Hand-over after the visit to the fit-out contractor

They refurbish rental flats and build their own site equipment in a small workshop. Paperhangers are hard to find, so they want a wallpaper-hanging robot on wheels that carries a roll, pastes the paper, lays it on the wall and cuts it off. They plan 60 a year and want each to cost them no more than about €40,000 in parts and labour.

**Getting there.** Clear doorways are 850 mm wide and 2,000 mm high. The goods hoist takes 1,100 mm of length and 450 kg, loaded. Thresholds are up to 15 mm high and can be crossed square on. Between strips it has to move along the wall without scuffing new floors.

**The rooms.** Ceilings are 2,700 to 3,100 mm. Paper must be pressed down from at most 75 mm under the ceiling to at most 100 mm above the floor; skirting goes on later. Screeds fall up to 1.5° along the wall, and four points under the machine may be 8 mm out of plane. Strips must still hang plumb within 1 mm per metre, with no seam gap over 0.5 mm.

**The paper.** Rolls are nominally 530 mm wide, in practice 523 to 537, up to 100 mm across, on a core with a 25.2 mm bore. The heaviest roll and the paste together weigh 13 kg.

**The work.** They need 30 m² an hour. Mains power is often missing: it must run 10 hours on a charge, from the 48 V system their chargers serve. Painters and electricians work in the same rooms, so it must stop when it touches a person or the building. Everything that holds paste has to come out for washing each evening, without tools.

How it is made, and by whom, is open. They can assemble, wire and weld; the rest they buy in.

The designer's answer:

**What the room asks for**

The hard part is the ratio of heights. The machine passes a 2,000 mm door, yet must press paper at 3,025 mm under a 3,100 ceiling and at 100 mm above the floor. The head also needs a firm, plumb footing on a poor screed. I start with the mast.

A fixed mast is out. With one moving frame, the head's rollers can stand at 720 mm with the lift down, so I need 2,305 mm of lift, or 1,153 mm at each of two slides. From 364 mm up, the fixed frame must then hold 418 mm of rail-block spread and that travel, so it ends at 1,935. With the roof and the lidar on it, 87 mm more, the machine stands 2,022 high and misses the door. I take two moving frames and a carriage, each moving 800 mm, for 2,400 in all. The second frame is short, topping out at 1,405, so that it reaches a 2,700 ceiling together with the carriage.

The head overhangs the base, so it cannot go down to the floor. Its two smoothing rollers therefore ride on posts in front of the wheels, from 270 below to 230 above their home position. The lower one reaches 75 mm above the floor.

**Lifting**

One 25 x 10 ball screw lifts the first frame, and two pairs of leaf chains pass the motion on. The screw feels the head three times over: 3 x 89 kg with its load, plus about 64 kg for the frames, gives 3.2 kN. An 11.3 N m geared servo gives 2π x 11.3 x 0.9 / 0.010 = 6.4 kN, and its current limit holds it there, under the 7.5 kN allowed for the screw's support. Each lower chain carries about 1 kN, and 6.4 at the motor's peak, against a strength of 17.8 kN. Slack-chain switches stop the lift if the head lands on something.

The uprights are 80 x 40 x 8 tube in aluminium 6063, sawn and milled, with seats for size 20 rails. Their 7.3 m weighs 33 kg. In steel of the same section it would be 95 kg and take the loaded machine past the hoist's 450 kg.

**Standing plumb on a bad floor**

Two driven wheels with castors would have to turn out and back in for every strip, on new floors. Four 203 mm Mecanum wheels move straight sideways. At a 15 mm threshold a wheel carrying a quarter of 393 kg needs 964 N x 53 mm = 51 N m; its geared servo gives 55, and 110 for a moment where a wheel bears more than its quarter. The hubs run in their own pairs of 6007 bearings, so the gearboxes carry no wheel load.

Four rigid wheels would rock. The two at the door end sit on a welded rocker that swings 1° each way on one pin. Over the 604 mm track that is 10.5 mm, against the 8 asked for.

Jacks could level the base, but they would have to lift the whole robot at every strip. I tilt only what stands above the base. An aluminium plate hinges along one side, and a cross bar with two cam followers drives 12° slots in wear-steel ramps under the other side. On a fall of 1.5°, a wall-end wheel 8 mm out of plane adds 0.76° over the 604 mm track, so the base leans up to 2.26°. Slots of 10° would tilt the plate only 2°; these reach 2.37° each way in the same travel of the bar. For that the ramps are let 3 mm into the plate, and the rear one dips into a slot in the steel plate below. At worst about 285 kg sit 235 mm from the hinge and the followers 251 mm, where the slots stand 14.4° steep, so the bar needs about 670 N; a 0.64 N m servo on a 16 x 5 screw gives 700, and three times that for a moment. The slots also hold the plate down.

Wheels will not park to half a millimetre. Above the tilt plate a slide moves mast and cabinet 40 mm each way along the wall, guided by two cameras and a laser line on the mast. It uses the same servo and screw size as the tilt, which saves stock and spares.

**Pressing without pushing itself over**

At full height I estimate that about 320 N at the wall would rock the robot back. The head advances 80 mm on a 12 x 10 screw whose drive is limited to 180 N, measured by a load cell. A crossed-roller bearing lets it follow a wall 3° out of square; drawn back, a cone pin locks it. The foam rollers sit on sprung axles with 3 mm of give, so both press although the head pitches a little. Two small rollers between them are driven onto the seam.

**Paste, paper and knife**

Spraying paste would drift about the room. Instead the paper runs over a roller that dips in a trough, with a doctor rod set for a 0.3 mm film. A 3.1 m strip takes 0.53 x 3.1 x 0.3 = 0.49 litre. The pump brings 2 litres a minute, too slow alone for twelve seconds of laying, so the trough's own 0.3 litre covers the difference.

The bath, its rollers, the pump and the tank are stainless or plastic. The trough is a drawer: with the head advanced and the filler pipe and hoses pulled off, two thumb screws free it, and the tank follows. Its rim lies below the roller shafts, so no shaft needs a seal. The pump's tube, the only part of it that paste touches, then snaps out in its cassette.

A sprung collar presses the roll against a felt pad, which takes widths from 522 to 538 and keeps the paper taut. A 72 mm round knife crosses against a fixed bed knife. It needs far less force than a full-width blade, and parks in a closed pocket.

**Making sixty a year**

€40,000 and 60 machines leave no room for moulds. The base frame and most covers are laser-cut sheet and plate, bent, welded or screwed; blocks are milled from bar, rollers turned and ground. The big door, battery cover and base rim are ABS, thermoformed over simple tools. Rails, screws, servos, wheels and the 48 V, 60 Ah battery are bought.

**Wiring, assembly and service**

Power, bus and safety loop each have a lane in one energy chain from the cabinet to the carriage. A conduit loop serves the roller slide. Touch edges, scanners, ceiling switches and stop buttons feed a safety relay that drops the drives, and the brakes close.

The base is welded and wheeled first, then the tilt stage goes on. The mast is built lying down and stood up whole; electrics and cabinet follow. The carriage is hung on the mast last, and the head is built up on it. The battery slides out behind its own cover.

**Check against the brief**

- Doorway: met, 750 wide and 1,747 high against 850 and 2,000. Hoist: met, 950 long and about 393 kg loaded against 1,100 and 450.
- Threshold of 15 mm: to be tested. It must be taken square on, since one wheel alone would exceed the rocker's 1°.
- Moving along the wall: met by the wheels; scuffing to be tested.
- Top edge: met, about 50 mm of the 75 allowed, with 10 mm of clearance, at both ceiling heights. Under lower ceilings the second frame tops out first and the gap grows.
- Bottom edge: met, 75 mm on a level floor, 88 at the worse end on one that falls 1.5°, and about 96 of the 100 allowed if a wall-end wheel also stands 8 mm high.
- Floor fall and twist: met at nominal sizes, with 10.5 mm at the rocker, and 2.37° of tilt against the 2.26° that the base leans where both meet. The difference is only 1.2 mm at a wheel, so the tolerances of wheels, hinge and ramps have to be added up before release. There is no tilt toward the wall; the advance has to absorb that lean.
- Plumb and seam gap: to be tested.
- Rolls: met, 522 to 538 wide against 523 to 537, and 100 across, on a 25 mm spindle for the 25.2 bore. The 13 kg load is included in the lift's figures.
- 30 m² an hour: to be tested. That allows 170 s for a 2.7 m strip, of which laying takes 11 and the slow approaches to floor and ceiling 30. The 3.3-litre tank lasts only six or seven strips, and refills cost time.
- Ten hours at 48 V: to be tested. The battery allows 288 W on average.
- Stopping on touch: missed over the upper roller, to be tested elsewhere. The ceiling bar misses a cornice close to the wall, so a laser leaning toward the wall has to find it. The laser feels no hand there, so a touch edge over the upper roller must feed the relay; it eats into the 25 mm in hand under the ceiling. Fresh paper slides from the guide plate over that roller, which must wait lower for it; whether the paper's end clears the edge has to be tested.
- Washing without tools: missed in part. Trough, tank, hoses and the pump's tube come out by hand; the doctor rod and the rollers stay in and have to be rinsed in place. The rod and the two rollers that touch the pasted side need seats that open by hand inside the box, since their ends lie behind screwed covers, and the dipping roller a coupling that lets go of its gear; whether the film stays even has to be tested.
- €40,000: not costed. Prices for 60 sets and the hours of labour have to be summed before release. Formed covers, laser-cut plate and the shared drive serve it.

**Open points, not yet in the model that follows**

- Roller touch edge: holds up release, and any trial with people in the room.
- Paste parts freed by hand: hold up release.

design.py (build123d, millimetres) builds the pieces and their assembly, and ends with product, the parts list, where each made piece names the folder of its shop programs. Its other words: bodies: what moves as one, the first standing still; joins: how the copies of a body hold; joints: a tree, each at 0 in the pose drawn; stops: copies that meet at the end of a range; loops: pins that close a linkage; couples: gears, screws, belts and cables; rolls: how it runs on the floor; springs: their two ends; cables: drawn only; order: each copy with the way it comes from, and how far; show: about six seconds of the product at work; along: threaded on before the wire is fixed; slings: cloth or cord fast to two bodies; yearly: how many are made in a year; spec: the ratings, loads, sizes and flows of such a product; drives: what moves each axis; tools: tool points with their payload; tolerances: datums, sizes and fits that matter, by piece. Part 1 of 7:

FILE: design.py
"""Wallpaper-hanging robot: Mecanum base, levelling stage, telescopic mast in a cabinet, and a pasting, cutting and smoothing head.

x points to the wall, y runs along it (the near side is -y) and z is up. The datum lies on the floor amid the four wheels.
Sizes come first, then the pieces, then the fitting: it places each copy in the order of assembly and states each screw pattern once.
"""

import math
from collections import namedtuple
from contextlib import contextmanager

from build123d import *


X, Y, Z = Vector(1, 0, 0), Vector(0, 1, 0), Vector(0, 0, 1)
NEAR, FAR = SIDES = (-1, 1)
SIDE_NAME = {NEAR: "near", FAR: "far"}
CUT, KEEP = Mode.SUBTRACT, Mode.INTERSECT

# Materials and finishes
STEEL, SHEET, SHAFT_STEEL, STAINLESS = "mild steel S235", "steel DC01", "steel C45", "stainless steel 304"
ALUMINIUM, ALUMINIUM_SHEET, EXTRUSION = "aluminium 6061-T6", "aluminium 5052-H32", "aluminium 6063-T6"
MAGENTA, BLACK, GRAPHITE, BRIGHT = "#ee14a4 paint", "#262626 paint", "#383838 paint", "aluminium"
ANODISED, BLACKENED = "#262626 anodised aluminium", "#2a2a2a blackened steel"
COVER_T, FORMED_T, SHUT_GAP, FREE_SIDE = 1.5, 3, 0.3, 0.06  # sheet covers; thermoformed covers: wall, gap at a trimmed edge, and room on the side away from the tool
SLIP, PRESS, LEAD_IN, MILL_R = 0.04, 0.02, 0.5, 5.5  # play of a spigot or pin, off the shaft; a seat under its bearing; chamfer at fits; milled inside corners

# Metric screws: ISO 261 pitches, ISO 273 clearance holes, ISO 4762 heads and keys
SOCKET, COUNTERSUNK, BUTTON, SET = "Socket", "Countersunk", "Button", "Set"
STANDARD = {SOCKET: "ISO4762", COUNTERSUNK: "ISO10642", BUTTON: "ISO7380", SET: "ISO4026"}
PITCH = {3: 0.5, 4: 0.7, 5: 0.8, 6: 1, 8: 1.25, 10: 1.5, 12: 1.75}
CLEARANCE = {3: 3.4, 4: 4.5, 5: 5.5, 6: 6.6, 8: 9, 10: 11}
HEAD = {3: 5.5, 4: 7, 5: 8.5, 6: 10, 8: 13, 10: 16}
KEY = {3: 2.5, 4: 3, 5: 4, 6: 5, 8: 6, 10: 8, 12: 10}
NUT = {4: (7, 3.2), 8: (13, 6.8), 10: (16, 8.4)}  # ISO 4032: across flats, height
COUNTERSINK, THUMB_L, WIDE_WASHER = 2.24, 10, (6.4, 25, 2)  # times the thread, ISO 10642; the thread of a DIN 464 thumb screw; bore, outside, thickness

# Profile rails
Rail = namedtuple("Rail", "w h waist pitch bolt head sink bolt_l top gap block_w block_l steel_l along across")
RAIL_20 = Rail(20, 17.5, 14.6, 60, 5, 9.5, 8.5, 16, 30, 4.6, 44, 77.5, 50.5, 36, 32)
RAIL_15 = Rail(15, 15, 11, 60, 4, 7.5, 5.3, 16, 28, 4.3, 34, 61.4, 39.4, 26, 26)
MINI_15 = Rail(15, 10, 12.6, 40, 3, 6, 4.5, 10, 16, 4, 32, 42.1, 26.7, 20, 25)
MINI_12 = Rail(12, 8, 10, 25, 3, 6, 4.5, 10, 13, 3, 27, 34.7, 21.7, 15, 20)
BUFFER_D, BUFFER_H, BUFFER_STUD = 15, 15, 6

# Servo motors, some with a planetary gearbox in front
Servo = namedtuple("Servo", "flange flange_t pilot pilot_h circle bolt shaft shaft_l gear_d gear_l motor length")
WHEEL_SERVO = Servo(90, 8, 80, 3, 100, 6, 20, 39, 80, 85, 60, 205)
LIFT_SERVO = Servo(90, 8, 80, 3, 100, 6, 20, 39, 80, 85, 80, 235)
STAGE_SERVO = Servo(60, 7, 50, 3, 70, 5, 14, 30, 0, 0, 60, 110)
FEED_SERVO = Servo(60, 7, 50, 3, 70, 5, 14, 52, 60, 70, 60, 155)
ADVANCE_SERVO = Servo(40, 5, 30, 2.5, 46, 4, 8, 25, 0, 0, 40, 115)
STROKE_SERVO = Servo(40, 5, 30, 2.5, 46, 4, 12, 42, 38, 50, 40, 160)
EDGE_SERVO = Servo(40, 5, 30, 2.5, 46, 4, 8, 84, 0, 0, 40, 150)
KEY_WIDTH = {12: 4, 14: 5, 20: 6}  # DIN 6885, by the shaft's diameter

# Catalogue support units BK and BF: width, centre height, height, shoulders, hump, the lengths of BK and BF, and their foot holes
Support = namedtuple("Support", "size w h top shoulder hump length tail_l pitch bolt inset")
BK20, BK12, BK10 = Support(20, 88, 34, 60, 50, 52, 35, 0, 70, 8, 8), Support(12, 60, 25, 43, 32.5, 34, 25, 20, 46, 6, 6), Support(10, 60, 22, 39, 32.5, 34, 25, 20, 46, 6, 6)
FLANGE_UNIT, FLANGE_UNIT_H, FLANGE_UNIT_HOLES = (113, 60), (12, 25.5, 33.3), 90  # UCFL204: its oval; the heights of flange, hub and inner ring
FOOT_T, RISER_T = 10, 6  # feet of blocks; the plate that lifts a BK12 to its motor's height

# Ball screws with DIN 69051 nuts; the axis over its bed; the coupling; the motor's face behind the screw's shoulder; the floating journal; key
Screw = namedtuple("Screw", "d lead journal journal_l end end_l nut nut_l flange flange_t flat circle bolt height unit coupling coupling_l motor_at block_t tail tail_l key")
SCREW_25 = Screw(25, 10, 20, 53, 17, 25, 40, 85, 62, 12, 48, 51, 6, BK20.h, BK20, 55, 54, 123, 15, 20, 31, 5)
SCREW_16 = Screw(16, 5, 12, 36, 10, 15, 28, 50, 48, 10, 40, 38, 5, BK12.h + RISER_T, BK12, 30, 35, 86, 12, 10, 14, 0)
SCREW_12 = Screw(12, 10, 10, 36, 8, 12, 24, 40, 40, 10, 30, 32, 4, BK10.h, BK10, 20, 25, 75, 10, 8, 14, 0)

# Ball bearings: bore, outside, width, and the flange's diameter and thickness
Bearing = namedtuple("Bearing", "bore d w flange flange_t", defaults=(0, 0))
B6007, B3204, B6001 = Bearing(35, 62, 14), Bearing(20, 47, 20.6), Bearing(12, 28, 8)
F6901, F688 = Bearing(12, 24, 6, 26.5, 1.5), Bearing(8, 16, 5, 18, 1.1)

# Wheels
WHEEL_D, AXLE_X, WHEEL_OUT, WHEEL_W = 203, 290, 350, 96
AXLE_Z = WHEEL_D / 2
DISC_D, DISC_T, WHEEL_CIRCLE, WHEEL_PILOT, ROLLERS = 196, 12, 90, 70, 8
FACE_T, WHEEL_SCREWS = 6.5, 8
BARREL_D, BARREL_END_D, BARREL_L, BARREL_PIN = 44, 33.4, 88, 8
HOUSING_FLANGE, HOUSING_D, HOUSING_L, HUB_FLANGE, KEY_W, KEYED_END, HUB_BORE = 114, 76, 74, 102, 6, 50, 26

# Chassis and rocker
SIDE_Y, SIDE_T, CHASSIS_Z, DECK_Z, DECK_T, DECK_Y = 232, 8, 52, 222, 6, 250
SIDE_OUT, DECK_UNDER = SIDE_Y + SIDE_T, DECK_Z - DECK_T
WHEEL_FACE = WHEEL_OUT - SIDE_OUT  # the wheel's outer face, from the side plate
ROCKER_X, ROCKER_WEB, ROCKER_TOP, ROCK, PAD_T, PIVOT_D, PIVOT_BUSH, PIVOT_FLANGE = 62, 10, 168, 1, 4, 20, 26, 3
CROSS_IN = ROCKER_X + PIVOT_FLANGE + 0.8
CROSS_X = (-AXLE_X - CROSS_IN - SIDE_T, -AXLE_X + CROSS_IN, 200)
ARM_Z = ROCKER_TOP + PAD_T + round(SIDE_OUT * math.radians(ROCK), 1)
CHASSIS_END, END_Z, DECK_FRONT, DECK_END, PAN_T, PAN_Y = 354, 180, -384, 290, 4, 226
PIN_END = CROSS_IN + SIDE_T + 0.2
CROSS_HOLE, DECK_HOLE, CABLE_HOLE = (70, 182), (-250, -70), 40

# Base covers
SKIRT_Y, SKIRT_TOP, SKIRT_LOW, SKIRT_X, SKIRT_LOW_X = 347, 213, 69, 199, 157
NOSE_X, TAIL_X, FENDER_END, FENDER_T = -401, 368, 302, 3
SKIRT_LEAN = math.atan2(SKIRT_X - SKIRT_LOW_X, SKIRT_TOP - SKIRT_LOW - 10)
RIM_X, RIM_Y, RIM_R, RIM_Z, RIM_END, ARCH_R, ARCH_TOP = -407, 336, 58, 156, -200, 111, 211
RIM_FLAT, RIM_OPENING, RIM_DRAFT = (-387, 253), (-364, 234), math.tan(math.radians(2.6))
EDGE_H, EDGE_T, SIDE_EDGE_Z, FRONT_EDGE_L, HEAD_EDGE_L = 20, 10, 73, 486, 556
SCANNER_W, SCANNER_BODY, SCANNER_H, SCANNER_HOLES, BASE_SCANNER, ARM_T, BRACKET_T = 50, 34, 72, 19, (-342, 335), 5, 3

# Stage: plumb tilt
STAGE_T, STAGE_FRONT, STAGE_END = 8, -348, 100
STAGE_Z = DECK_Z + STAGE_T
HINGE_X, HINGE_Y, HINGE_Z, HINGE_W, HINGE_L, LUG_W, LUG_T, HINGE_PIN, TILT = (-288, -7), -195, 258, 28, 36, 32, 23, 16, 2.4
TILT_Z, TILT_T, TILT_FRONT, TILT_END, TILT_Y, TILT_WAIST = 292, 12, -370, 22, 301, 255
TILT_TOP, TILT_WINDOW = TILT_Z + TILT_T, (-284, -62, 235)
WEDGE_X, WEDGE_Y, WEDGE_L, WEDGE_W, WEDGE_RAILS, WEDGE_RAIL_Y, WEDGE_RAIL_L = -172, 105, 354, 36, 157, 118, 200
RAMP_SLOPE, RAMP_T, RAMP_HEEL_R, RAMP_INLET, FOLLOWER_D, FOLLOWER_Z, WEDGE_RANGE = 12, 12, 40, 3, 19, 266, (-49, 74)
WEDGE_SHOULDER, WEDGE_THREAD = 20, 187

# Stage: seam slide
SEAM, SEAM_RAIL_X, SEAM_RAIL_L, SEAM_BLOCK_Y = 40, (-352, 0), (580, 460), (180, 140)
SLIDE_Z, SLIDE_T, SLIDE_FRONT, SLIDE_Y = TILT_TOP + RAIL_20.top, 15, -383, 287
MAST_FOOT = SLIDE_Z + SLIDE_T
BULGE_PINS, PIN_SEAT = (-372, 250), round(6 - PRESS, 2)  # the pins stand outside the path of the battery's feet
SEAM_X, SEAM_SHOULDER, SEAM_THREAD, SEAM_NUT_Y, SLIDE_HOLE = -100, 6, 150, 66, (-188, -175)

# Mast: a fixed frame and two stages of box section. The second stage is short, so that the carriage is the highest part under any ceiling from 2700 up.
# Each frame: x and y of its uprights' middle, their foot and top
BOX_X, BOX_Y, BOX_WALL, STAGE_LIFT, STAGE_FOOT, MAST_TOP = 80, 40, 8, 800, MAST_FOOT + BUFFER_H, 1665
SEAT_DEPTH, RAIL_SEAT_W, BLOCK_SEAT_W, SHIM_T = 0.5, 24, 46, 1  # rails and blocks lie on milled seats
FRAME_STEP = BOX_Y + RAIL_20.top - 2 * SEAT_DEPTH
Frame = namedtuple("Frame", "name x y foot top")
FIXED_FRAME = Frame("Fixed", -65, 260, MAST_FOOT, 1660)
FIRST_STAGE = Frame("First", -60, FIXED_FRAME.y - FRAME_STEP, STAGE_FOOT, MAST_TOP)
SECOND_STAGE = Frame("Second", -44.5, FIRST_STAGE.y - FRAME_STEP, STAGE_FOOT, 1405)
MAST_Y = FIXED_FRAME.y + BOX_Y / 2
MAST_RAIL_X, MAST_RAIL_Z, MAST_RAIL_L, STAGE_BLOCK_Z, CARRIAGE_BLOCK_Z = -55, 1020, 1240, (450, 790), (445, 560)
CARRIAGE_RAIL_X, CARRIAGE_RAIL_Z, CARRIAGE_RAIL_L = SECOND_STAGE.x + BOX_X / 2 - SEAT_DEPTH, 890, 1020
FIRST_TIE_T, SECOND_TIE_T, TIE_H, HANGER_T, CROWN_T, CROWN_Z = 30, 10, 90, 12, 20, (1435, 1500)  # the first tie twists 0.5 mrad under the ball nut
TIE_TOP, CROSS_BAR, CROSS_BAR_AT, CROSS_BAR_L = STAGE_FOOT + TIE_H, (25, 60), (-30, 1275), 2 * SECOND_STAGE.y - BOX_Y - SHIM_T
BRIDGE_T, BRIDGE_H = 25, 130
BRIDGE_Z = (TIE_TOP + STAGE_LIFT + BUFFER_H, TIE_TOP + STAGE_LIFT + BUFFER_H + BRIDGE_H)
GUSSET_T, GUSSET_TOP, GUSSET_TOE = 4, 640, -300
LIFT_X, LIFT_SHOULDER = FIXED_FRAME.x - BOX_X / 2 - BRIDGE_T - SCREW_25.height, BRIDGE_Z[1] + SCREW_25.block_t - SCREW_25.motor_at
LIFT_NUT_Z, LIFT_THREAD, MOTOR_EAR_Y = TIE_TOP - 40, LIFT_SHOULDER - MAST_FOOT - FLANGE_UNIT_H[2] - 1, 58

# Leaf chains, which give the carriage three times the screw's travel. A lower sheave bears 12.7 kN at the lift's peak, and its axle 260 MPa
SHEAVE_D, SHEAVE_W, SHEAVE_SPACER, CHAIN_D, AXLE_FLATS = 78, 24, 5, 8, 16
LOWER_SHEAVE, UPPER_SHEAVE = (-110, 58, 1545), (-32.5, SECOND_STAGE.y - BOX_Y / 2 - SHEAVE_SPACER - B3204.w / 2, 1360)
NECK_Y = LOWER_SHEAVE[1] - B3204.w / 2 - SHEAVE_SPACER
LUG_SIZE, LUG_OFFSET, LUG_REACH, ANCHOR_H, LOW_LUG_Z, HIGH_LUG_Z, BRIDGE_LUG_Z = (42, 28, 30), 7, (13, 32), 22, 420, 1276, 1350
ANCHOR_L, TAKE_UP_L, TAKE_UP = 42, 90, 40  # the threads of a chain's fixed and adjustable anchor; the latter takes up 3% of the chain's length
SWITCH_SIZE, SWITCH_HOLES, SLACK_SWITCH_Z = (20, 10, 12), 12, 530

# Cabinet
CABINET_X, CABINET_END, CABINET_Y, ROOF_Z, CABINET_R, CURL_Y, CURL_Z, ROOF_Y, ROOF_END = -331, -14, 304, 1692, 45, 288, 360, 225, -125
VENT_X, VENT_Z, VENT_RISE, VENT_PITCH, VENTS, VENT_W = (-306, -241), 708, 47, 19.3, 26, 7
DOORWAY, BATTERY_WAY = (266, 760, 1655), (250, 690)
BULGE_X, BULGE_Z, BULGE_TOP, BULGE_BROW, DRAFT, CATCH_Z = -398, MAST_FOOT, 710, 666, 3, 719
LIDAR_X, LIDAR_D, LIDAR_TOP = -172, 91, 1747

# Door; u runs to the right as one faces it, and v up from its middle
DOOR_X, DOOR_DEPTH, DOOR_SKIRT, DOOR_BEVEL, DOOR_Z = -335, 28, 11, 27, (724, 1691)
DOOR_MID, DOOR_H = sum(DOOR_Z) / 2, DOOR_Z[1] - DOOR_Z[0]
TUB_W, TUB_H, TUB_R, TUB_V, TUB_DEPTH, TUB_FLANGE = 304, 290, 25, 1463 - DOOR_MID, 65, 14
PENDANT_W, PENDANT_H, PENDANT_T, PENDANT_V = 256, 184, 82, 3
HOOK_W, HOOK_V, HOOK_REACH, HOOK_SCREWS = 40, (111, 135), 72, (10, 127)
BUTTON_V, BUTTON_U, PANEL_HOLE, LATCH_U, LATCH_V, LATCH_SIZE = 1262 - DOOR_MID, 92, 22.3, 240, 1190 - DOOR_MID, (40, 118)
HINGE_AXIS, DOOR_HINGE_Z, HINGE_LEAF, HINGE_BAR_Y, DOOR_SWING = (DOOR_X, 309), (900, 1520), 2.5, 256, 230
TONGUE_Z = DOOR_X - DOOR_DEPTH - FREE_SIDE - CABINET_X - COVER_T
DOOR_STRIP = (10, DOOR_H - 2 * CABINET_R, 6)  # foam under the door's free edge, which keeps the latch drawn tight

# Electrics and battery
BOARD_X, BOARD_T, BOARD_Z, STANDOFF_X, STANDOFF_Z = -216, 4, (700, 1650), -113, (730, 1236, 1367, 1497, 1626)
SPACER_W, SPACER_L, FOOT_BLOCK, FOOT_Y = 12, CABINET_Y - COVER_T - MAST_Y - BOARD_T, (25, 20, 40), 268
FAN, FAN_T, FAN_HOLES, FAN_Y, FAN_Z, FAN_GUARD_T = 120, 25, 105, 130, 1550, 1
WAY_D, GROMMET_D, CHAIN_ENTRY_Z = 16, 14, (1605, 1586)  # power, and signals
BOARD_WAYS = (-240, 1596), (-60, 1310)
PCB_W, PCB_H, PCB_T, PCB_HOLES, PCB_SPOT = 90, 50, 1.6, (82, 42), (-180, 790)
PCB_PLUG_U, PCB_PLUG_V = {"near fan": -30, "line laser": -15, "far fan": 0, "inputs": 16, "supply": 31}, 18.5
BATTERY_X, BATTERY_W, BATTERY_H, BATTERY_FOOT = (-385, -220), 440, 288, 14
BATTERY_PLUGS, CHARGE_SOCKET, CHARGE_D, CHARGE_FLANGE, JUNCTION_BOX = (-250, 170, 110), (-250, 659), 30, 48, (70, 60, 30)

# Energy chain and its channel, whose web faces the door and backs the fixed run
CHANNEL_X, CHANNEL_Y, CHANNEL_Z, CHANNEL_T = (-126, -89), -363, (1180, 1674), 2
TRACK_Y, TRACK_W, TRACK_H, TRACK_PITCH, TRACK_WALL = -340, 38, 25, 31, 1.6
TRACK_X, TRACK_R, TRACK_LOW, TRACK_ENDS = CHANNEL_X[0] + CHANNEL_T + TRACK_H / 2, 74, 262, (1565, 421)

# The pendant's keys: u, v, diameter, rise
PENDANT_KEYS = {"Pendant stop": (108, 84, 20, 24), "Pendant button": (-108, 84, 20, 12), "Yellow lamp": (110, 47, 18, 7), "Green lamp": (110, 14, 18, 7)}

# Units on the mounting plate: width, height and depth, and the y and z of each
UNITS = {
    "Industrial PC": ((190, 110, 55), [(160, 1250)]), "Router": ((110, 80, 32), [(205, 1400)]),
    "Lift drive": ((100, 160, 60), [(-175, 1110)]), "Stage drive": ((70, 120, 40), [(-70, 1110), (30, 1110)]),
        "Motion controller": ((110, 110, 60), [(170, 1110)]),
    "Braking resistor": ((50, 110, 30), [(-210, 915)]), "Converter": ((90, 120, 45), [(-70, 830)]), "Safety relay": ((45, 100, 90), [(40, 830)]),
    "Contactor": ((55, 60, 65), [(120, 830)]), "Fuse box": ((70, 110, 45), [(210, 830)]),
}

# Carriage and fork
CARRIAGE_X, CARRIAGE_T, CARRIAGE_Y, CARRIAGE_Z = CARRIAGE_RAIL_X + RAIL_20.top, 15, 298, (265, 747)
PLATE_T, FORK_T, FORK_END, FORK_Y, CHEEK_TOP, CHEEK_ROOT = 10, 15, 340, 285, 308, (90, 400)
FORK_X, FORK_TOP, FORK_NOSE, FORK_NOSE_Y, FORK_WINDOW = CARRIAGE_X + CARRIAGE_T, CARRIAGE_Z[0] + FORK_T, 392, (-200, 256), (100, 185, 55)
FORK_UNDER, NOSE_PAD, NOSE_PAD_Y = FORK_TOP - FORK_T, (30, 15, 4), 182
PIN_NOTCH_W, FORK_SCREW_Y = 2 * SEAM + 34, (-268, -110, 0, 110, 240)  # the notch clears the rear hinge pin's head over the whole seam travel
FORK_EDGE_L, EDGE_COVER, EDGE_COVER_AT, EDGE_COVER_SCREWS, EYE_Y, EYE_Z = 256, (42, 106, 2), (17, 673), 46, 289, (443, 562, 737)
HEAD_DRIVE, HEAD_DRIVE_AT, HEAD_BOX, HEAD_BOX_AT, SOCKET_PITCH, SOCKET_COLUMNS = (110, 150, 55), (80, 640), (100, 60, 30), (-110, 640), (15, 28), 6
LEAD_CLAMP, LEAD_CLAMP_Y, LEAD_CLAMP_Z, LEAD_CLAMP_SCREWS, LEAD_PITCH, LEAD_SAG_Z = (72, 12, 11), 245, (395, 540), 31, 7, 572

# The ceiling laser leans toward the wall, and meets it 1100 over the raised roller: its spot sweeps every cornice, beam and ceiling before the head gets there
LASER_LEAN, LASER_AT, LASER_BRACKET, LASER_BRACKET_T, LASER_REACH = 25, (-215, 706), (56, 26, 46), 2, 30

# The second scanner hangs beside the head on an arm from the slide plate, and stays down when the head rises
WALL_SCANNER, OUTRIGGER_Y, OUTRIGGER_T, OUTRIGGER_SCREWS = (134, -346, 308), -304, 4, (-60, -20)

# Advance slide and swivel
ADVANCE, ADVANCE_RAIL, ADVANCE_RAIL_L, ADVANCE_BLOCK_X, NUT_RAIL, NUT_RAIL_L = 80, (208, 110), 300, (95, 245), (310, 235), 156
ADVANCE_Y, ADVANCE_SHOULDER, ADVANCE_THREAD, ADVANCE_NUT_X, NUT_BLOCK_T, NUT_ARM_T, CELL_Y, CELL_T = 185, 234, 134, 249, 36, 12, (104, 162), 8
SLED_Z, SLED_T, SLED_X, SLED_Y = FORK_TOP + RAIL_15.top, 8, (70, 315), 132
SLED_TOP, SWIVEL_X, SWIVEL, RING, RING_CIRCLES = SLED_Z + SLED_T, 250, 3, Bearing(55, 120, 15), (65, 105)
SPRING_X, SPRING_D, SPRING_WIRE, SPRING_L, SPRING_FREE, SPRING_BLOCK, LIMIT_PIN_X, LIMIT_D = 130, 10, 1.2, 24, 34, (30, 12, 14), 164, 14
PARK_PIN, PARK_D, PARK_L, PARK_CONE = (150, 354), 16, 100, 25

# Paste box; the rollers' axes are (x, z). The paper runs from the top of the roll over the paste roller, round the feed roller and between the outlet
# rollers, pasted side up; it crosses the knife and the guide plate and hangs before the smoothing rollers, which lay it from the floor upward.
HEAD_Z, HEAD_X, HEAD_Y, HEAD_TOP, WALL_X, WALL_TOP = SLED_TOP + RING.w, (112, 452), 280, 550.5, 401.5, 530
HEAD_FLOOR, HEAD_OUT, HORN_X, HORN_TOP, TABLE_Z = HEAD_Z + PLATE_T, HEAD_Y + PLATE_T, (300, 362), 662, 574
PAPER_W, ROLL_D, ROLL_CORE, ROLL_AXIS, SPINDLE_D, ROLL_WAY = 530, 100, 25.2, (328, 424), 25, 108
FEED_D, FEED_TUBE, FEED_SEAT, FEED_L, FEED_AXIS, FEED_CENTRES, NIP_ANGLE = 49.4, (50, 2.5), 45.6, 540, (175, 506), 51.1, -53
JOURNAL_D, JOURNAL_L, PLUG_L, END_FLOAT, GEAR_TEETH, GEAR_W, GEAR_HUB, CROSS_PIN = 12, 43, 12, 0.4, 51, 10, 26, (3, 24)
PASTE_AXIS = tuple(c + d for c, d in zip(FEED_AXIS, polar(FEED_CENTRES, NIP_ANGLE)))
DOCTOR_D, DOCTOR_BAR, PASTE_FILM, DOCTOR_THROW, WALL_WAY, FEED_MOTOR_AXIS = 11.8, 12, 0.3, 0.5, (250, 362, 30), (345, 516)

# The feed servo's plate floats 3 each way under three clamp screws. Its two belts run nearly square to each other: drawn toward the wall it tightens
# the feed belt, drawn down the outlet belt, and pushed back it lets each over its flanges
MOTOR_PLATE_X, MOTOR_PLATE_Z, MOTOR_PLATE_T, MOTOR_CLAMPS, MOTOR_FLOAT, MOTOR_WAY = (-57, 33), (-52, 32), 6, ((-47, -3), (-25, -43), (23, -43)), 3, 44
FEED_BELT_Y, OUTLET_BELT_Y = HEAD_OUT + 7.5, HEAD_OUT + 20.5

# The trough is a drawer. With the head advanced, the filler pipe out, the hose off through the opening over the sill and two thumb screws out, it sinks 16,
# is drawn back 137, raised over the far cheek and taken out sideways for washing; the tank is lifted out of its nest and follows over the sill.
# Between the roller's foot and the overflow it holds 0.3 l; a 3 m strip takes 0.49 l in 10 s, in which the pump brings 0.33 l by a spreader pipe, whose
# last jet gives nine tenths of the mean, however thick the paste. The pump runs backward to draw the bath down before the robot travels
TROUGH_X, TROUGH_Z, TROUGH_Y, TROUGH_END, OVERFLOW, OVERFLOW_TUBE, OVERFLOW_Z = (146, 244), (430, 456), 274, 3, (175, -75), (18, 1), 451
SPREADER_D, SPREADER_BORE, SPREADER_PLUG, JET_D, JET_PITCH, JETS, JET_ANGLE = 18, 16, 12, 2, 50, 11, 45
SPREADER_AXIS = tuple(edge[0] + COVER_T + SPREADER_D / 2 for edge in (TROUGH_X, TROUGH_Z))
NIPPLE_SPOT, NIPPLE_SPIGOT = (SPREADER_AXIS[0], 214), 4
SILL_T, SILL_Z, SILL_STEP, DRAWER_Z, DRAWER_STEP, DRAWER_SCREWS, LEVEL_SENSOR = 4, (368, 390), 228, (345, 426, 470), 130, ((-230, 110), 357), (170, 469)
SILL_X, WALL_SCREWS, REAR_WAY = HEAD_X[0] - SILL_T, (-260, -160, -55, 55, 180, 220), (255, 521)
TANK_X, TANK_H, TANK_Y, TANK_MOUTH, PUMP_SPOT, PUMP_SIZE, HOSE_D = (116, 250), 68, (-278, 122), 36, (240, 200), (70, 60, 54), 12
TANK_PIN, TANK_PIN_RISE, TANK_PINS = (6, 32), 23, ((TANK_X[1] + 4, -200), (TANK_X[1] + 4, 80), (200, TANK_Y[1] + 4))
FILLER, FILLER_D, FILLER_TOP, SUCTION_Z, NIPPLE_D, NIPPLE_BORE, NIPPLE_L, SPIGOT_L = (131, -220), 28, 532, 368, 8, 6.5, 15, 10

# A sprung collar on the hatch presses the roll on a felt pad with 29 to 50 N, for rolls of 522 to 538. The pad centres the widest roll on the
# paste roller and between the knife's two end places
PAPER_WIDEST = 538
BRAKE_PAD_T, ROLL_Y = HEAD_Y - PAPER_WIDEST / 2, (PAPER_WIDEST - PAPER_W) / 2
COLLAR_D, COLLAR_L, COLLAR_POCKET, COLLAR_PINS, COLLAR_WEB, COLLAR_PLAY, SPINDLE_NOSE = 66, 34, 18, 50, 5, 9, (15, 20)
COLLAR_SPRING = (2, 34, 70)  # wire, outside, free length
OUTLET_D, OUTLET_PIN, OUTLET_L, OUTLET_X, OUTLET_Z, TYRE_W, TYRE_PITCH, TYRE_Y = 16, 8, 556, 335, (572, 592), 3, (20, 40), 240
ROLLER_SEAT, OUTLET_SEAT, OUTLET_BORE = round(F6901.d - PRESS / 2, 2), round(F688.d - PRESS / 2, 2), round(OUTLET_PIN - PRESS,
    2)  # thin rings take half the squeeze
BOX_X0, BOX_END, BOX_Z, BOX_OUT = HEAD_X[0] - COVER_T, {NEAR: 264, FAR: 408}, (315, HEAD_TOP + COVER_T), {NEAR: 316, FAR: 335}
SURROUND_X = (250, 348)
HOOD_END = 384
HATCH_X, HATCH_Z, HATCH_T, EAR_Y, GRIP_X, GRIP_Z, GRIP_RISE = (272, 391), (333, 513), 2, -379, 330, (365, 485), 40
HATCH_PLATE, HATCH_PLATE_T, HATCH_PLATE_X, HATCH_SCREWS = (66, 86), 4, -8, (26, 36)
EAR_BLOCK, EAR_BLOCK_AT = (26, 20, 8), (-347, 345)
HATCH_SWITCH, COLLAR_GAP = (366, 502), BOX_OUT[NEAR] - HATCH_T + ROLL_Y - PAPER_W / 2 - COLLAR_L

# Timing pulleys: teeth, pitch, bore, belt width, hub diameter. Bought pulleys, belts and leaf chains are drawn without teeth and links
Pulley = namedtuple("Pulley", "teeth pitch bore belt hub")
T5_20, T5_20_MOTOR, T5_40, T5_16, GT2_20 = Pulley(20, 5, 12, 10, 24), Pulley(20, 5, 14, 10, 24), Pulley(40, 5, 14, 10, 30), Pulley(16, 5, 8, 10, 18), Pulley(20,
    2, 6, 6, 16)
BELT_T, HUB_L, BACKLASH = 1.2, 7, 0.1

# Cross cutter
BEAM_T, BEAM_Y, BEAM_Z, CUTTER_RAIL_Z, CUTTER_RAIL_L, CUTTER_PULLEY = 8, 334, (602, 662), 648, 608, (314, 618)
KNIFE_D, KNIFE_Z, KNIFE_X, CUTTER_PARK, CARRIER_T, BED_T = 72, 612, 392, -287, 5, 6
CUTTER_MOTOR_D, CUTTER_MOTOR_L = 36, 80
HOME_SWITCH, HOME_SWITCH_GAP = (-HEAD_OUT - 4, 638), 1.5  # its whole face lies under the steel body of the parked rail block
SHROUD_D, SHROUD_X, SHROUD_Z, SHROUD_SCREWS = (75, 90), (388, 396), 586, (11, 652)  # the hood that travels with the knife ends 6 over the bed knife
POCKET_X, POCKET_Y, POCKET_Z = (350, 407), -336, (538, 556, 596)  # and the pocket in which it parks
POCKET_SLOT, POCKET_BLOCK, POCKET_BLOCK_X = (22, 4, 570), (28, 28, 12), 380

# Smoothing unit: two posts with rails and belts, and a slide with two rollers of closed-cell EPDM foam, which gives about 0.7 under the pressing force
POST_X, POST_T, POST_Z, POST_RAIL_Z, POST_RAIL_L, POST_PULLEY_Z = (412, 452), 20, (55, 681), 370, 590, (100, 657)
POST_MID, POST_Y, POST_OUT = sum(POST_X) / 2, HEAD_OUT + POST_T / 2, HEAD_OUT + POST_T
GUARD_X, GUARD_Y, GUARD_TOP, CROSS_TUBE, CROSS_WALL, STROKE_BELT_Y = 464, 335, 690, 45, 2, POST_OUT + 8.5
TUBE_WAY, TUBE_PLUG, TUBE_EAR = (138, 22), (40, 40, 15), (40, 20, 6)
TUBE_HOLES, END_PAD, CROSS_SHAFT_L = (212, 239, 266), (12, 20, 12), 2 * (POST_OUT + 22)
POST_FOOT, POST_FOOT_SCREWS = (54, GUARD_Y - HEAD_OUT, 3), 10  # a sole under each post and its guard carries a safety bumper
STROKE, STROKE_BLOCK_Z, SLIDER_X, SLIDER_T, SLIDER_Y, SLIDER_Z = (-270, 230), (365, 414), POST_X[1] + MINI_15.top, 8, (282, 324), (325, 510)
CLAMP_Z, CLAMP_W = 399, 10
SMOOTH_D, SMOOTH_L, SMOOTH_X, SMOOTH_Z, CORE_D, CORE_WALL, AXLE_D, AXLE_BLOCK = 70, 560, 494, (345, 490), 50, 3, 12, (25, 16, 35)
# Each roller's blocks slide on their four screws, against springs of 48 to 106 N in all. At work they have given 1.2 of their 3, and the head's
# pitch of 0.5 from roller to roller shifts only 5 N between the two
AXLE_GIVE, AXLE_PIN_Z, AXLE_PIN_L, AXLE_POCKET, AXLE_SPRING, AXLE_SPRING_L = 3, 11, 25, 9.5, (1, 8.5, 15.5), 13
SPARE_HOLES = (3.4, 8, 438)

# The conduit to the slide hangs in a loop outside the near guard, 560 long between clip and tie; the top of the stroke needs 420
LOOP_D, LOOP_X, LOOP_Y, LOOP_Z, LOOP_CLIP_Y, LOOP_TIE_Y = 14, (402, 492), -372, 180, (-272, 0), (-276, -236)
CLIP_W, CLIP_WALL, CLIP_LEG, CLIP_HOLE = 12, 2.3, (20, 1.8), 14  # a rubber-lined P-clip

# Seam rollers on the shelf between the smoothing rollers
SHELF_X, SHELF_Y, SHELF_Z, SHELF_T = (SLIDER_X + SLIDER_T, 521), 306, 388, 8
SHELF_TOP, EDGE_AXIS, EDGE_MOTOR_Y, EDGE_RAIL, EDGE_RANGE = SHELF_Z + SHELF_T, (499, 418), 128, (139, 225), (-27, 25)
EDGE_SLIDER, EDGE_SLIDER_X, EDGE_SLIDER_Y, EDGE_ROLLER_X, EDGE_ROLLER_Z, EDGE_ROLLER = (45, 25), 501, (165, 201), 522, (416, 437), (18, 45)
EDGE_SLIDER_REAR, EDGE_SLIDER_TOP = EDGE_SLIDER_X - EDGE_SLIDER[0] / 2, SHELF_TOP + MINI_12.top + EDGE_SLIDER[1]
# Their yoke slides toward the wall on a rail of its own: they stand 2 proud of the smoothing rollers, and give way with 26 to 40 N
YOKE_X, YOKE_Y, YOKE_T, YOKE_FOOT, YOKE_TRAVEL, YOKE_RAIL_Y, YOKE_PIN_Z, YOKE_SPRING = (489, 510.5, 527), (169, 207), 5, 409, 6, 183, 428, (0.9, 6.2, 44)
PLUG_SPOTS, SHELF_TIE_Y, PLUG_TIE_Y = ((488, -150), (508, -175), (508, -120), (488, -90)), (20, 85), -100

# Top beam and ceiling bar, which feels a beam that stands out 125 or more; the ceiling laser finds what lies closer to the wall
TOP_BEAM_X, TOP_BEAM_Y, TOP_BEAM_Z, TOP_NOTCH = 372, 301, (645, 685), (-62, 20, 668)
CEILING_X, CEILING_Y, CEILING_Z, CEILING_PIN_Y, CEILING_POST_Y, CEILING_SPRING = 394, 350, 722, 250, (-272, -72, 272), (0.8, 9, 53)
CEILING_T, STANDOFF_L, TOP_BEAM_HOLES, CABLE_TIE_Y, CONDUIT_D = 5, 20, (-266, -242, -12, 12, 242, 266), (90, 206, 280), 8
CEILING_PAD = (30, 20, 5)
PIN_SWITCH, PIN_SWITCH_NOSE, PIN_SWITCH_EAR, PIN_SWITCH_GAP, PIN_SWITCH_Y = (9, 14), 6.5, 12, 1, CEILING_PIN_Y - 10.5


# ---------------------------------------------------------------- sketches and features


def outline(points):
    """A face through (u, v) corners; a third number rounds the corner, or chamfers it if negative."""
    points = [p for k, p in enumerate(points) if p[:2] != points[k - 1][:2]]
    corners, runs = [Vector(p[0], p[1]) for p in points], []
    for k, (p, here) in enumerate(zip(points, corners)):
        back, on = (corners[k - 1] - here).normalized(), (corners[(k + 1) % len(points)] - here).normalized()
        r, half = (p[2] if len(p) > 2 else 0), math.radians(back.get_angle(on)) / 2
        leg = r / math.tan(half) if r > 0 else -r
        crown = [here + (back + on).normalized() * (r / math.sin(half) - r)] if r > 0 else []
        runs.append([here + back * leg, *crown, here + on * leg] if r else [here])
    edges = []
    for run, following in zip(runs, runs[1:] + runs[:1]):
        if len(run) > 1:
            edges.append(Edge.make_three_point_arc(*run) if len(run) == 3 else Edge.make_line(*run))
        if (following[0] - run[-1]).length > 1e-6:
            edges.append(Edge.make_line(run[-1], following[0]))
    return Face(Wire(edges))


def rect(u0, u1, v0, v1, r=0):
    return outline([(u0, v0, r), (u1, v0, r), (u1, v1, r), (u0, v1, r)])


def centred(w, h, r=0, u=0, v=0):
    return rect(u - w / 2, u + w / 2, v - h / 2, v + h / 2, r)


def disc(d, u=0, v=0):
    return Face(Wire.make_circle(d / 2, Plane((u, v, 0))))


def slot(a, b, w):
    along = (Vector(b) - Vector(a)).normalized() * (w / 2)
    side = Z.cross(along)
    return outline([(p.X, p.Y, w / 2) for p in (Vector(a) - along - side, Vector(b) + along - side, Vector(b) + along + side, Vector(a) - along + side)])


def both_sides(points):
    """The corners of a half outline and their mirror image about u = 0."""
    return [*points, *[(-p[0], *p[1:]) for p in reversed(points)]]


def polar(r, angle):
    return r * math.cos(math.radians(angle)), r * math.sin(math.radians(angle))


def hexagon(across_flats):
    return outline([polar(across_flats / math.sqrt(3), a) for a in range(0, 360, 60)])


def strip(points, t, hand=1):
    """The section of bent sheet that lies left of a line of corners; a third number is the inside radius (else t). hand = -1 mirrors it."""
    corners, right, left = [Vector(p[0], p[1]) for p in points], [], []
    ways = [(b - a).normalized() for a, b in zip(corners, corners[1:])]
    for p, here, before, after in zip(points, corners, ways[:1] + ways, ways + ways[-1:]):
        turn, r = before.cross(after).Z, (p[2] if len(p) > 2 else t)
        inner = here + Z.cross(before + after) * (t / (1 + before.dot(after)))
        right.append((hand * here.X, here.Y, 0 if abs(turn) < 1e-9 else r + t * (turn > 0)))
        left.append((hand * inner.X, inner.Y, 0 if abs(turn) < 1e-9 else r + t * (turn < 0)))
    return outline(right + left[::-1])


def tee(foot_w, body_w, height, top, corner, fillet_r=MILL_R):
    """A pedestal round a bore at the origin, with two feet that lie height below it."""
    return outline(both_sides([(foot_w / 2, -height), (foot_w / 2, FOOT_T - height), (body_w / 2, FOOT_T - height, fillet_r), (body_w / 2, top, corner)]))


def pad(sketch, axis, start, end, mode=Mode.ADD):
    """Extrudes faces along X (drawn in y, z), Y (drawn in x, z) or Z (drawn in x, y)."""
    plane = Plane.YZ if axis == X else Plane.XZ if axis == Y else Plane.XY
    plane = Plane(axis * min(start, end), plane.x_dir, plane.z_dir)
    extrude([plane * face for face in (sketch if isinstance(sketch, list) else [sketch])], abs(end - start), dir=axis, mode=mode)


def turned(points, mode=Mode.ADD):
    """Revolves an outline of (radius, z) corners about Z."""
    revolve(Plane.XZ * outline(points), Axis.Z, mode=mode)


def bore_seats(bores, axis, start, end):
    """Bores through a plate, each given as (d, u, v), with a lead-in at both ends."""
    plane = Plane.YZ if axis == X else Plane.XZ if axis == Y else Plane.XY
    for d, u, v in bores:
        r, length = d / 2, end - start
        section = outline([(0, 0), (r + LEAD_IN, 0), (r, LEAD_IN), (r, length - LEAD_IN), (r + LEAD_IN, length), (0, length)])
        add(Plane(plane.from_local_coords((u, v)) + axis * start, z_dir=axis) * Solid.revolve(Plane.XZ * section, 360, Axis.Z), mode=CUT)


def room(sections, plane=Plane.XY):
    """The inside of a thermoformed cover, which is the shape of its tool: a ruled loft through (height, face) sections."""
    return Solid.make_loft([(plane.offset(z) * face).outer_wire() for z, face in sections], ruled=True)


def formed(inside):
    """The sheet that lies over that tool."""
    add(inside.offset_3d(None, FORMED_T))
    add(inside, mode=CUT)


def screw_holes(piece, name):
    """Drills, reams, sinks and taps the holes of all screws and dowels that the fitting leads through or into this piece."""
    tools, blank = [], piece.part.solid()
    for (kind, d, point, way), depth in HOLES.get(name, {}).items():
        plane = Plane(point, z_dir=way)
        if kind in ("plain", "counterbore"):
            tools.append(Solid.make_cylinder(d / 2, depth, plane))
        elif kind == "reamed":
            section = outline([(0, 0), (d / 2 + LEAD_IN, 0), (d / 2, LEAD_IN), (d / 2, depth), (0, depth + 0.3 * d)])
            tools.append(plane * Solid.revolve(Plane.XZ * section, 360, Axis.Z))
        elif kind == "countersunk":
            tools.append(Solid.make_cone(d / 2, 0.5, d / 2 - 0.5, plane))
        else:
            core, thread, drilled = (d - PITCH[d]) / 2, depth + 2 * PITCH[d], depth + 4 * PITCH[d]
            if blank.is_inside(Vector(point) + Vector(way) * (drilled + 0.6 * core + 1)):
                section = outline([(0, 0), (d / 2, 0), (d / 2, thread), (core, thread), (core, drilled), (0, drilled + 0.6 * core)])
                tools.append(plane * Solid.revolve(Plane.XZ * section, 360, Axis.Z))
            else:
                tools.append(Solid.make_cylinder(d / 2, drilled + 0.6 * core + 1, plane))
    if tools:
        add(tools, mode=CUT)


# ---------------------------------------------------------------- the fitter's book

COPIES, PLACE, BODY, HOLES, FASTENERS, REAMED_TOGETHER = {}, {}, {}, {}, {}, set()
JOINS, JOINTS, COUPLES, LOOPS, STOPS, DRIVES, SPRINGS, CABLES, BENCHES = [], [], [], [], [], [], [], [], [[]]


def at(point=(0, 0, 0), z=Z, x=None):
    return Location(Plane(point, x_dir=x or (Y if abs(z.X) > 0.9 else X), z_dir=z))


def on(place, x=0, y=0, z=0):
    return (place * Location((x, y, z))).position


def up(place):
    return Plane(place).z_dir


def bolt_circle(place, d, count, z=0, first=45):
    return [on(place, *polar(d / 2, first + k * 360 / count), z) for k in range(count)]


def grid(xs, ys, zs, place=Location()):
    return [on(place, x, y, z) for x in xs for y in ys for z in zs]


def either(size, about=0):
    return about - size, about + size


def rounded(vector):
    return tuple(round(v, 4) + 0 for v in vector)


def new(name, body, place):
    """Enters one more copy of a piece, and gives its name."""
    COPIES.setdefault(name, []).append(copy := f"{name}-{len(COPIES[name]) + 1}")
    PLACE[copy], BODY[copy] = place, body
    return copy


def put(way, travel, *names, beyond=()):
    """A step of the assembly: these come in from that way. beyond: further moves, from there outward."""
    route = {"path": [rounded(move) for move in (way * travel, *beyond)]} if beyond else {"from": rounded(way), "travel": travel}
    BENCHES[-1].append({"put": list(names), **(route if any("put" in step for step in BENCHES[-1]) else {})})
    return names


def fit(name, body, place, way, travel=40, *beyond):
    return put(way, travel, new(name, body, place), beyond=beyond)[0]


def lay(name, body, place):
    """A belt is looped over its pulleys, a tie round its cable."""
    BENCHES[-1].append({"put": [copy := new(name, body, place)], "in_place": "wound"})
    return copy


@contextmanager
def aside(group, way, travel, *beyond):
    """What is fitted inside is built on a bench of its own, and then put in as one."""
    BENCHES.append([])
    yield
    steps = BENCHES.pop()
    BENCHES[-1].append({"group": group, "steps": steps})
    put(way, travel, "@" + group, beyond=beyond)


def join(how, piece, *others):
    JOINS.extend([piece, other, how] for other in others)


def hole(copy, kind, d, point, way, depth):
    local = PLACE[copy].inverse() * at(point, way)
    holes, key = HOLES.setdefault(copy.rpartition("-")[0], {}), (kind, d, rounded(local.position), rounded(up(local)))
    holes[key] = max(depth, holes.get(key, 0))


def fastener(kind, d, length):
    """Cover screws, set screws and short screws stretch too little to stay tight, so they are bought with a locking patch."""
    name = f"{kind} screw M{d}x{length}" + " with nylon patch" * (kind in (BUTTON, SET) or kind == SOCKET and length <= 2 * d)
    FASTENERS[name] = kind, d, length
    return name


def screws(d, length, seats, way, grip, through, into, kind=SOCKET, sunk=0, travel=0):
    """Screws that bear at the seats, point along way through grip of the pieces in through, and are tapped into another. sunk: the depth of their counterbore."""
    name, names = fastener(kind, d, length), []
    for seat in map(Vector, seats):
        names.append(new(name, BODY[into], at(seat, -way)))
        hole(into, "tapped", d, seat + way * grip, way, length - grip)
        for copy in through:
            hole(copy, "plain", CLEARANCE[d], seat, way, grip)
        if kind == COUNTERSUNK:
            hole(through[0], "countersunk", round(COUNTERSINK * d, 2), seat, way, 0)
        if sunk:
            hole(through[0], "counterbore", HEAD[d] + 1.5, seat - way * sunk, way, sunk)
    return put(-way, travel or length + sunk + 2, *names)


def bolts(d, length, seats, way, grip, through, kind=BUTTON, body=None):
    """Screws with nuts."""
    name, seats, body = fastener(kind, d, length), [Vector(seat) for seat in seats], body or BODY[through[-1]]
    for seat in seats:
        for copy in through:
            hole(copy, "plain", CLEARANCE[d], seat, way, grip)
        if kind == COUNTERSUNK:
            hole(through[0], "countersunk", round(COUNTERSINK * d, 2), seat, way, 0)
    put(-way, length + 2, *[new(name, body, at(seat, -way)) for seat in seats])
    put(way, length, *[new(f"Nut M{d}", body, at(seat + way * grip, way)) for seat in seats])


def dowels(d, length, points, way, grip, through, into):
    """ISO 2338 pins, driven flush through one piece and pressed into another. The two are lined up and reamed together."""
    REAMED_TOGETHER.add((through.rpartition("-")[0], into.rpartition("-")[0]))
    for point in map(Vector, points):
        hole(through, "reamed", d, point, way, grip + 1)
        hole(into, "reamed", round(d - PRESS, 2), point + way * grip, way, length - grip + 4)
        join("press", fit(f"Dowel {d}x{length}", BODY[into], at(point, way), -way, length + 2), into)


def cross_pin(hub, shaft, hub_d, z):
    """A spring pin along the hub's y, through hub and shaft."""
    (d, length), place, out = CROSS_PIN, PLACE[hub], Plane(PLACE[hub]).y_dir
    for copy in (hub, shaft):
        hole(copy, "plain", d, on(place, 0, hub_d / 2, z) if copy == hub else on(place, 0, JOURNAL_D / 2, z), -out, hub_d if copy == hub else JOURNAL_D)
    join("press", fit("Cross pin", BODY[hub], at(on(place, 0, length / 2, z), -out), out, hub_d + 2), hub, shaft)


def thumb_screw(point, out, through, grip, into, *beyond):
    hole(through, "plain", CLEARANCE[5], Vector(point), -out, grip)
    hole(into, "tapped", 5, Vector(point) - out * grip, -out, THUMB_L - grip)
    return fit("Thumb screw", BODY[into], at(point, out), out, THUMB_L + 2, *beyond)


def set_screw(hub, shaft_d, hub_d, z, d=4):
    """One radial set screw, along the hub's y, that bears on the shaft."""
    place, name, out = PLACE[hub], fastener(SET, d, d), Plane(PLACE[hub]).y_dir
    hole(hub, "tapped", d, on(place, 0, hub_d / 2, z), -out, (hub_d - shaft_d) / 2 - 2)
    return fit(name, BODY[hub], at(on(place, 0, shaft_d / 2 + d, z), out, up(place)), out, hub_d / 2)


def stud(name, d, length, point, out, into, x=None, travel=0, beyond=()):
    """A bought part that is screwed in by its own stud."""
    hole(into, "tapped", d, Vector(point), -out, length)
    return fit(name, BODY[into], at(point, out, x), out, travel or length + 2, *beyond)


def joint(kind, name, parent, point, axis, limits=None, **more):
    """A joint and the body that it moves have one name."""
    JOINTS.append({"name": name, "type": kind, "on": parent, "moves": name, "at": rounded(point), "axis": rounded(axis),
        **({"range": list(limits)} if limits else {}), **more})


def stop(name, value, *between):
    STOPS.append({"joint": name, "at": value, "between": list(between)})


def drive(name, motor, rated, peak, speed, brake=False):
    DRIVES.append({"joint": name, "by": list(motor), "rated": rated, "peak": peak, "speed": speed, "brake": brake})


def rail_holes(rail, length):
    count = int((length - rail.head - 2) // rail.pitch) + 1
    return [(k - (count - 1) / 2) * rail.pitch for k in range(count)]


def fit_rail(name, rail, length, place, bed):
    copy = fit(name, BODY[bed], place, up(place))
    screws(rail.bolt, rail.bolt_l, grid(rail_holes(rail, length), [0], [rail.h - rail.sink], place), -up(place), rail.h - rail.sink, [], bed)
    return copy


def bolt_block(block, rail, plate, length, grip, kind=SOCKET, sunk=0, travel=0):
    """The blocks' blind threads take 5 of screw at size 20, 4 at size 15 and 3 in the miniature sizes."""
    place = PLACE[block]
    screws(rail.bolt, length, grid(either(rail.along / 2), either(rail.across / 2), [rail.top + grip], place), -up(place), grip, [plate], block, kind, sunk,
        travel)


def fit_grommet(d, point, way, wall, t):
    hole(wall, "plain", d, Vector(point), way, t)
    join("snap", fit(f"Grommet {d}", BODY[wall], at(point, way), -way, 8), wall)


def fit_buffer(point, out, into):
    return stud("Stop buffer", 5, BUFFER_STUD, point, out, into)


def fit_servo(name, servo, place, rotor, length, into, through=(), grip=0):
    motor = put(-up(place), servo.shaft_l + 2, new(name, BODY[into], place), new(name + " shaft", rotor, place))
    screws(servo.bolt, length, bolt_circle(place, servo.circle, 4, -servo.flange_t), up(place), servo.flange_t + grip, through, into, travel=servo.length)
    return motor


def fit_bearing(name, place, way, housing, inner_body, travel=20):
    outer, inner = put(way, travel, new(name + " outer ring", BODY[housing], place), new(name + " inner ring", inner_body, place))
    join("press", outer, housing)
    return inner

def foot_holes(body_w, bolt):
    return body_w / 2 + MILL_R + bolt - 1


def bolt_feet(copy, body_w, height, zs, bed, bolt=5, length=16):
    place = PLACE[copy]
    screws(bolt, length, grid(either(foot_holes(body_w, bolt)), [FOOT_T - height], zs, place), -Plane(place).y_dir, FOOT_T, [copy], bed)


def fit_screw_drive(name, axis_name, screw, servo, place, thread_l, bed, nut_body, nut_place, block_name, foot_screw):
    """A ball screw along the place's z, over its bed: nut, nut block, supports, coupling, motor block and servo. foot_screw: the length of the supports' screws."""
    rotor, way, out, size, unit = axis_name + " screw", up(place), Plane(place).y_dir, f" {screw.d}", screw.unit
    far, riser_t = place * Pos(0, 0, thread_l), screw.height - unit.h
    rows = {"Fixed": (place, (-unit.inset, unit.inset - unit.length)), "Floating": (far, [1 + unit.tail_l / 2])}
    risers = {end: [fit(end + " support riser", BODY[bed], at(on(spot, 0, -screw.height, sum(zs) / len(zs)), out, Plane(spot).x_dir), out)] if riser_t else []
        for end, (spot, zs) in rows.items()}
    with aside(rotor, out, 80):
        shaft, nut = put(way, 0, new(name + " ball screw", rotor, place), new("Ball nut" + size, nut_body, nut_place))
        block = fit(block_name, nut_body, nut_place, up(nut_place), thread_l + screw.motor_at)
        screws(screw.bolt, min(4 * screw.bolt, 20), bolt_circle(nut_place, screw.circle, 4, -screw.flange_t), up(nut_place), screw.flange_t, [], block)
        support, sleeve = put(-way, screw.journal_l + screw.end_l, new("Fixed support" + size, BODY[bed], place),
            new("Fixed support sleeve" + size, rotor, place))
        tail, ring = put(way, screw.tail_l + 2, new("Floating support" + size, BODY[bed], far), new("Floating support ring" + size, rotor, far))
        join("press", ring, shaft)  # a push fit, behind the support unit's own circlip
        if screw.key:  # the lift's load and its brake act through this coupling
            fit("Screw key", rotor, place, Plane(place).x_dir, 10)
        coupling = fit("Coupling" + size, rotor, place * Pos(0, 0, -screw.journal_l - 2), -way)
        set_screw(coupling, screw.end, screw.coupling, -screw.coupling_l / 6)
        face = place * Pos(0, 0, -screw.motor_at)
        with aside(name + " motor", -way, servo.shaft_l):
            mount = fit(f"Motor block {servo.flange}", BODY[bed], face, out)
            motor = fit_servo(name + " servo", servo, face, rotor, {4: 16, 5: 16, 6: 20}[servo.bolt], mount)
        set_screw(coupling, servo.shaft, screw.coupling, -screw.coupling_l * 5 / 6)
    for copy, (end, (spot, zs)) in zip((support, tail) if unit.tail_l else [support], rows.items()):
        screws(unit.bolt, foot_screw, grid(either(unit.pitch / 2), [unit.shoulder - unit.h], zs, spot), -out, unit.shoulder + riser_t, [copy, *risers[end]], bed)
    if unit.tail_l:
        bolt_feet(mount, servo.flange + 2, screw.height, [screw.block_t / 2], bed, 5)
    else:  # the upright screw's motor block lies on top of its bed
        screws(6, 35, grid(either(MOTOR_EAR_Y), [-screw.height - BRIDGE_T / 2], [0], face), way, screw.block_t, [mount], bed)
    joint("hinge", rotor, BODY[bed], place.position, way)
    return motor, block, [shaft, nut], tail


def screw_couple(axis_name, screw, unit, sense):
    COUPLES.append({"follows": axis_name + " screw", "drive": axis_name, "ratio": sense * 360 / screw.lead, "between": unit, "unit": True})


def copies(name, piece):
    return [PLACE[copy] * piece for copy in COPIES[name]]


# ---------------------------------------------------------------- standard parts


def make_screw(kind, d, length):
    r, key = d / 2, KEY[d]
    shank = [(0, -length), (r, -length, -0.1 * d)]
    with BuildPart() as screw:
        if kind == SOCKET:
            top = d
            turned([*shank, (r, 0), (HEAD[d] / 2, 0), (HEAD[d] / 2, top, -0.1 * d), (0, top)])
        elif kind == BUTTON:
            top, key = 0.55 * d, 0.62 * d
            turned([*shank, (r, 0), (0.95 * d, 0), (0.95 * d, 0.08 * d), (0.7 * d, 0.4 * d), (0.4 * d, top), (0, top)])
        elif kind == COUNTERSUNK:
            top, key = 0, 0.62 * d
            turned([*shank, (r, r - COUNTERSINK * r), (COUNTERSINK * r, 0), (0, 0)])
        else:
            top, key = 0, r
            turned([*shank, (r, 0), (0, 0)])
        pad(hexagon(key), Z, top - 0.4 * d, top, CUT)
    return screw.part


def make_shoulder_screw(d, length, thread, thread_l):
    """After ISO 7379, ordered to length; the shoulder's end lies on z = 0."""
    with BuildPart() as screw:
        turned([(0, -thread_l), (thread / 2, -thread_l, -LEAD_IN), (thread / 2, 0), ((d - SLIP) / 2, 0), ((d - SLIP) / 2, length), (0.75 * d, length),
            (0.75 * d, length + 0.7 * d, -LEAD_IN), (0, length + 0.7 * d)])
        pad(hexagon(d / 2), Z, length + 0.3 * d, length + 0.7 * d, CUT)
    return screw.part


def make_nut(d, locking=False):
    flats, height = NUT[d]
    with BuildPart() as nut:
        pad(hexagon(flats), Z, 0, height)
        turned([(d / 2, 0), (flats / 2, 0), (0.6 * flats, 0.06 * flats), (0.6 * flats, height - 0.06 * flats), (flats / 2, height), (d / 2, height)], KEEP)
        if locking:
            turned([(d / 2, height), (0.47 * flats, height), (0.4 * flats, height + 0.3 * d), (d / 2, height + 0.3 * d)])
    return nut.part


def make_ring(bore, d, length):
    with BuildPart() as ring:
        pad(disc(d), Z, 0, length)
        if bore:
            pad(disc(bore), Z, 0, length, CUT)
    return ring.part


def make_circlip(groove, d, t):
    """DIN 471."""
    with BuildPart() as clip:
        pad(disc(d), Z, 0, t)
        pad([disc(groove), rect(0, d, -1, 1)], Z, 0, t, CUT)
    return clip.part


def make_flanged_bush(bore, d, length, flange, flange_t, name=None):
    with BuildPart() as bush:
        turned([(bore / 2, -flange_t), (flange / 2, -flange_t), (flange / 2, 0), (d / 2, 0), (d / 2, length, -0.3), (bore / 2, length)])
        screw_holes(bush, name)
    return bush.part


def make_grommet(d, t):
    """It snaps into a hole in a wall of that thickness."""
    r, bore = d / 2 - 0.05, d / 2 - (1.25 if d < 20 else 2)
    with BuildPart() as grommet:
        turned([(bore, -1.5, 0.5), (r + 2, -1.5, 0.5), (r + 2, 0), (r, 0), (r, t + 0.1), (r + 0.45, t + 0.1), (r - 0.3, t + 3.5), (bore, t + 3.5)])
    return grommet.part


def race(r, w, z=0):
    """The parting between the two rings of a bearing, with the ball track."""
    return [(r, z), (r, z + 0.3 * w), (r + 0.1 * min(w, 10), z + 0.5 * w), (r, z + 0.7 * w), (r, z + w)]


def race_r(bearing):
    return bearing.bore / 2 + 0.16 * (bearing.d - bearing.bore)


def make_inner_ring(bearing):
    with BuildPart() as ring:
        turned([(bearing.bore / 2, 0, -0.3), *race(race_r(bearing), bearing.w), (bearing.bore / 2, bearing.w, -0.3)])
    return ring.part


def make_outer_ring(bearing):
    with BuildPart() as ring:
        turned([(bearing.d / 2, 0, 0 if bearing.flange else -0.3), *race(race_r(bearing) + 0.05, bearing.w), (bearing.d / 2, bearing.w, -0.3)])
        if bearing.flange:
            turned([(bearing.d / 2, 0), (bearing.flange / 2, 0), (bearing.flange / 2, bearing.flange_t), (bearing.d / 2, bearing.flange_t)])
    return ring.part


def make_buffer():
    with BuildPart() as buffer:
        turned([(0, -BUFFER_STUD), (2.5, -BUFFER_STUD), (2.5, 0), (BUFFER_D / 2, 0), (BUFFER_D / 2, BUFFER_H, 1), (0, BUFFER_H)])
    return buffer.part


def rail_section(rail, play=0):
    w, waist, h = rail.w / 2 + play, rail.waist / 2 + play, rail.h
    return outline(both_sides([(w, 0), (w, 0.45 * h), (waist, 0.58 * h), (waist, 0.68 * h), (w, 0.8 * h), (w, h + play, -0.05 * h)]))


def make_rail(rail, length):
    with BuildPart() as bar:
        pad(rail_section(rail), X, *either(length / 2))
        with Locations(*[(x, 0, rail.h) for x in rail_holes(rail, length)]):
            CounterBoreHole(CLEARANCE[rail.bolt] / 2, rail.head / 2, rail.sink)
    return bar.part


def make_rail_block(rail, name):
    with BuildPart() as block:
        pad(rect(*either(rail.block_w / 2), rail.gap, rail.top), X, *either(rail.steel_l / 2))
        pad(rect(*either(rail.block_w / 2 - 0.5), rail.gap, rail.top - 1), X, *either(rail.block_l / 2))
        pad(rail_section(rail, 0.05), X, *either(rail.block_l / 2), CUT)
        screw_holes(block, name)
    return block.part


def make_servo(servo):
    """The flange lies on z = 0 and the shaft points up; the plug stands on the encoder cap."""
    half, relief = servo.motor / 2, min(servo.circle / math.sqrt(8) - HEAD[servo.bolt] / 2 - 0.5, servo.motor / 2 - 4)
    stator, cap = -max(servo.gear_l, servo.flange_t), 0.4 * servo.motor - servo.length
    with BuildPart() as case:
        pad(centred(servo.flange, servo.flange, -2), Z, -servo.flange_t, 0)
        pad(disc(servo.pilot - SLIP), Z, 0, servo.pilot_h)
        if servo.gear_l:
            pad(disc(servo.gear_d), Z, stator, -servo.flange_t)
        pad(outline(both_sides([(relief, -half), (relief, -relief), (half, -relief), (half, relief), (relief, relief), (relief, half)])), Z, cap, stator)
        pad(centred(0.66 * servo.motor, 0.66 * servo.motor, 6), Z, -servo.length, cap)
        pad(rect(0, half, -6, 6, 1), Z, 2 - servo.length, cap - 2)
        pad(disc(servo.shaft + 0.1), Z, -4, servo.pilot_h, CUT)
        pad(disc(servo.shaft + 4), Z, -10, -4, CUT)
        pad([disc(CLEARANCE[servo.bolt], *polar(servo.circle / 2, a)) for a in range(45, 360, 90)], Z, -servo.flange_t, 0, CUT)
    return case.part


def make_servo_shaft(servo):
    with BuildPart() as shaft:
        turned([(0, -9.9), (servo.shaft / 2 + 1.9, -9.9), (servo.shaft / 2 + 1.9, -4.1), (servo.shaft / 2, -4.1), (servo.shaft / 2, servo.shaft_l, -LEAD_IN),
            (0, servo.shaft_l)])
        if servo.gear_l:  # DIN 6885 key, sold with the gearbox
            key_w = KEY_WIDTH[servo.shaft]
            pad(slot((0, 12), (0, servo.shaft_l - 6), key_w), X, 0, (servo.shaft + key_w - 1) / 2)
    return shaft.part


def screw_key(screw, mode=Mode.ADD):
    """DIN 6885, in the screw's drive end."""
    pad(slot((0, -screw.journal_l - 6.5), (0, 5.5 - screw.journal_l - screw.end_l), screw.key), X, screw.end / 2 - 3, screw.end / 2 + 2, mode)


def make_screw_key(screw):
    with BuildPart() as key:
        screw_key(screw)
    return key.part
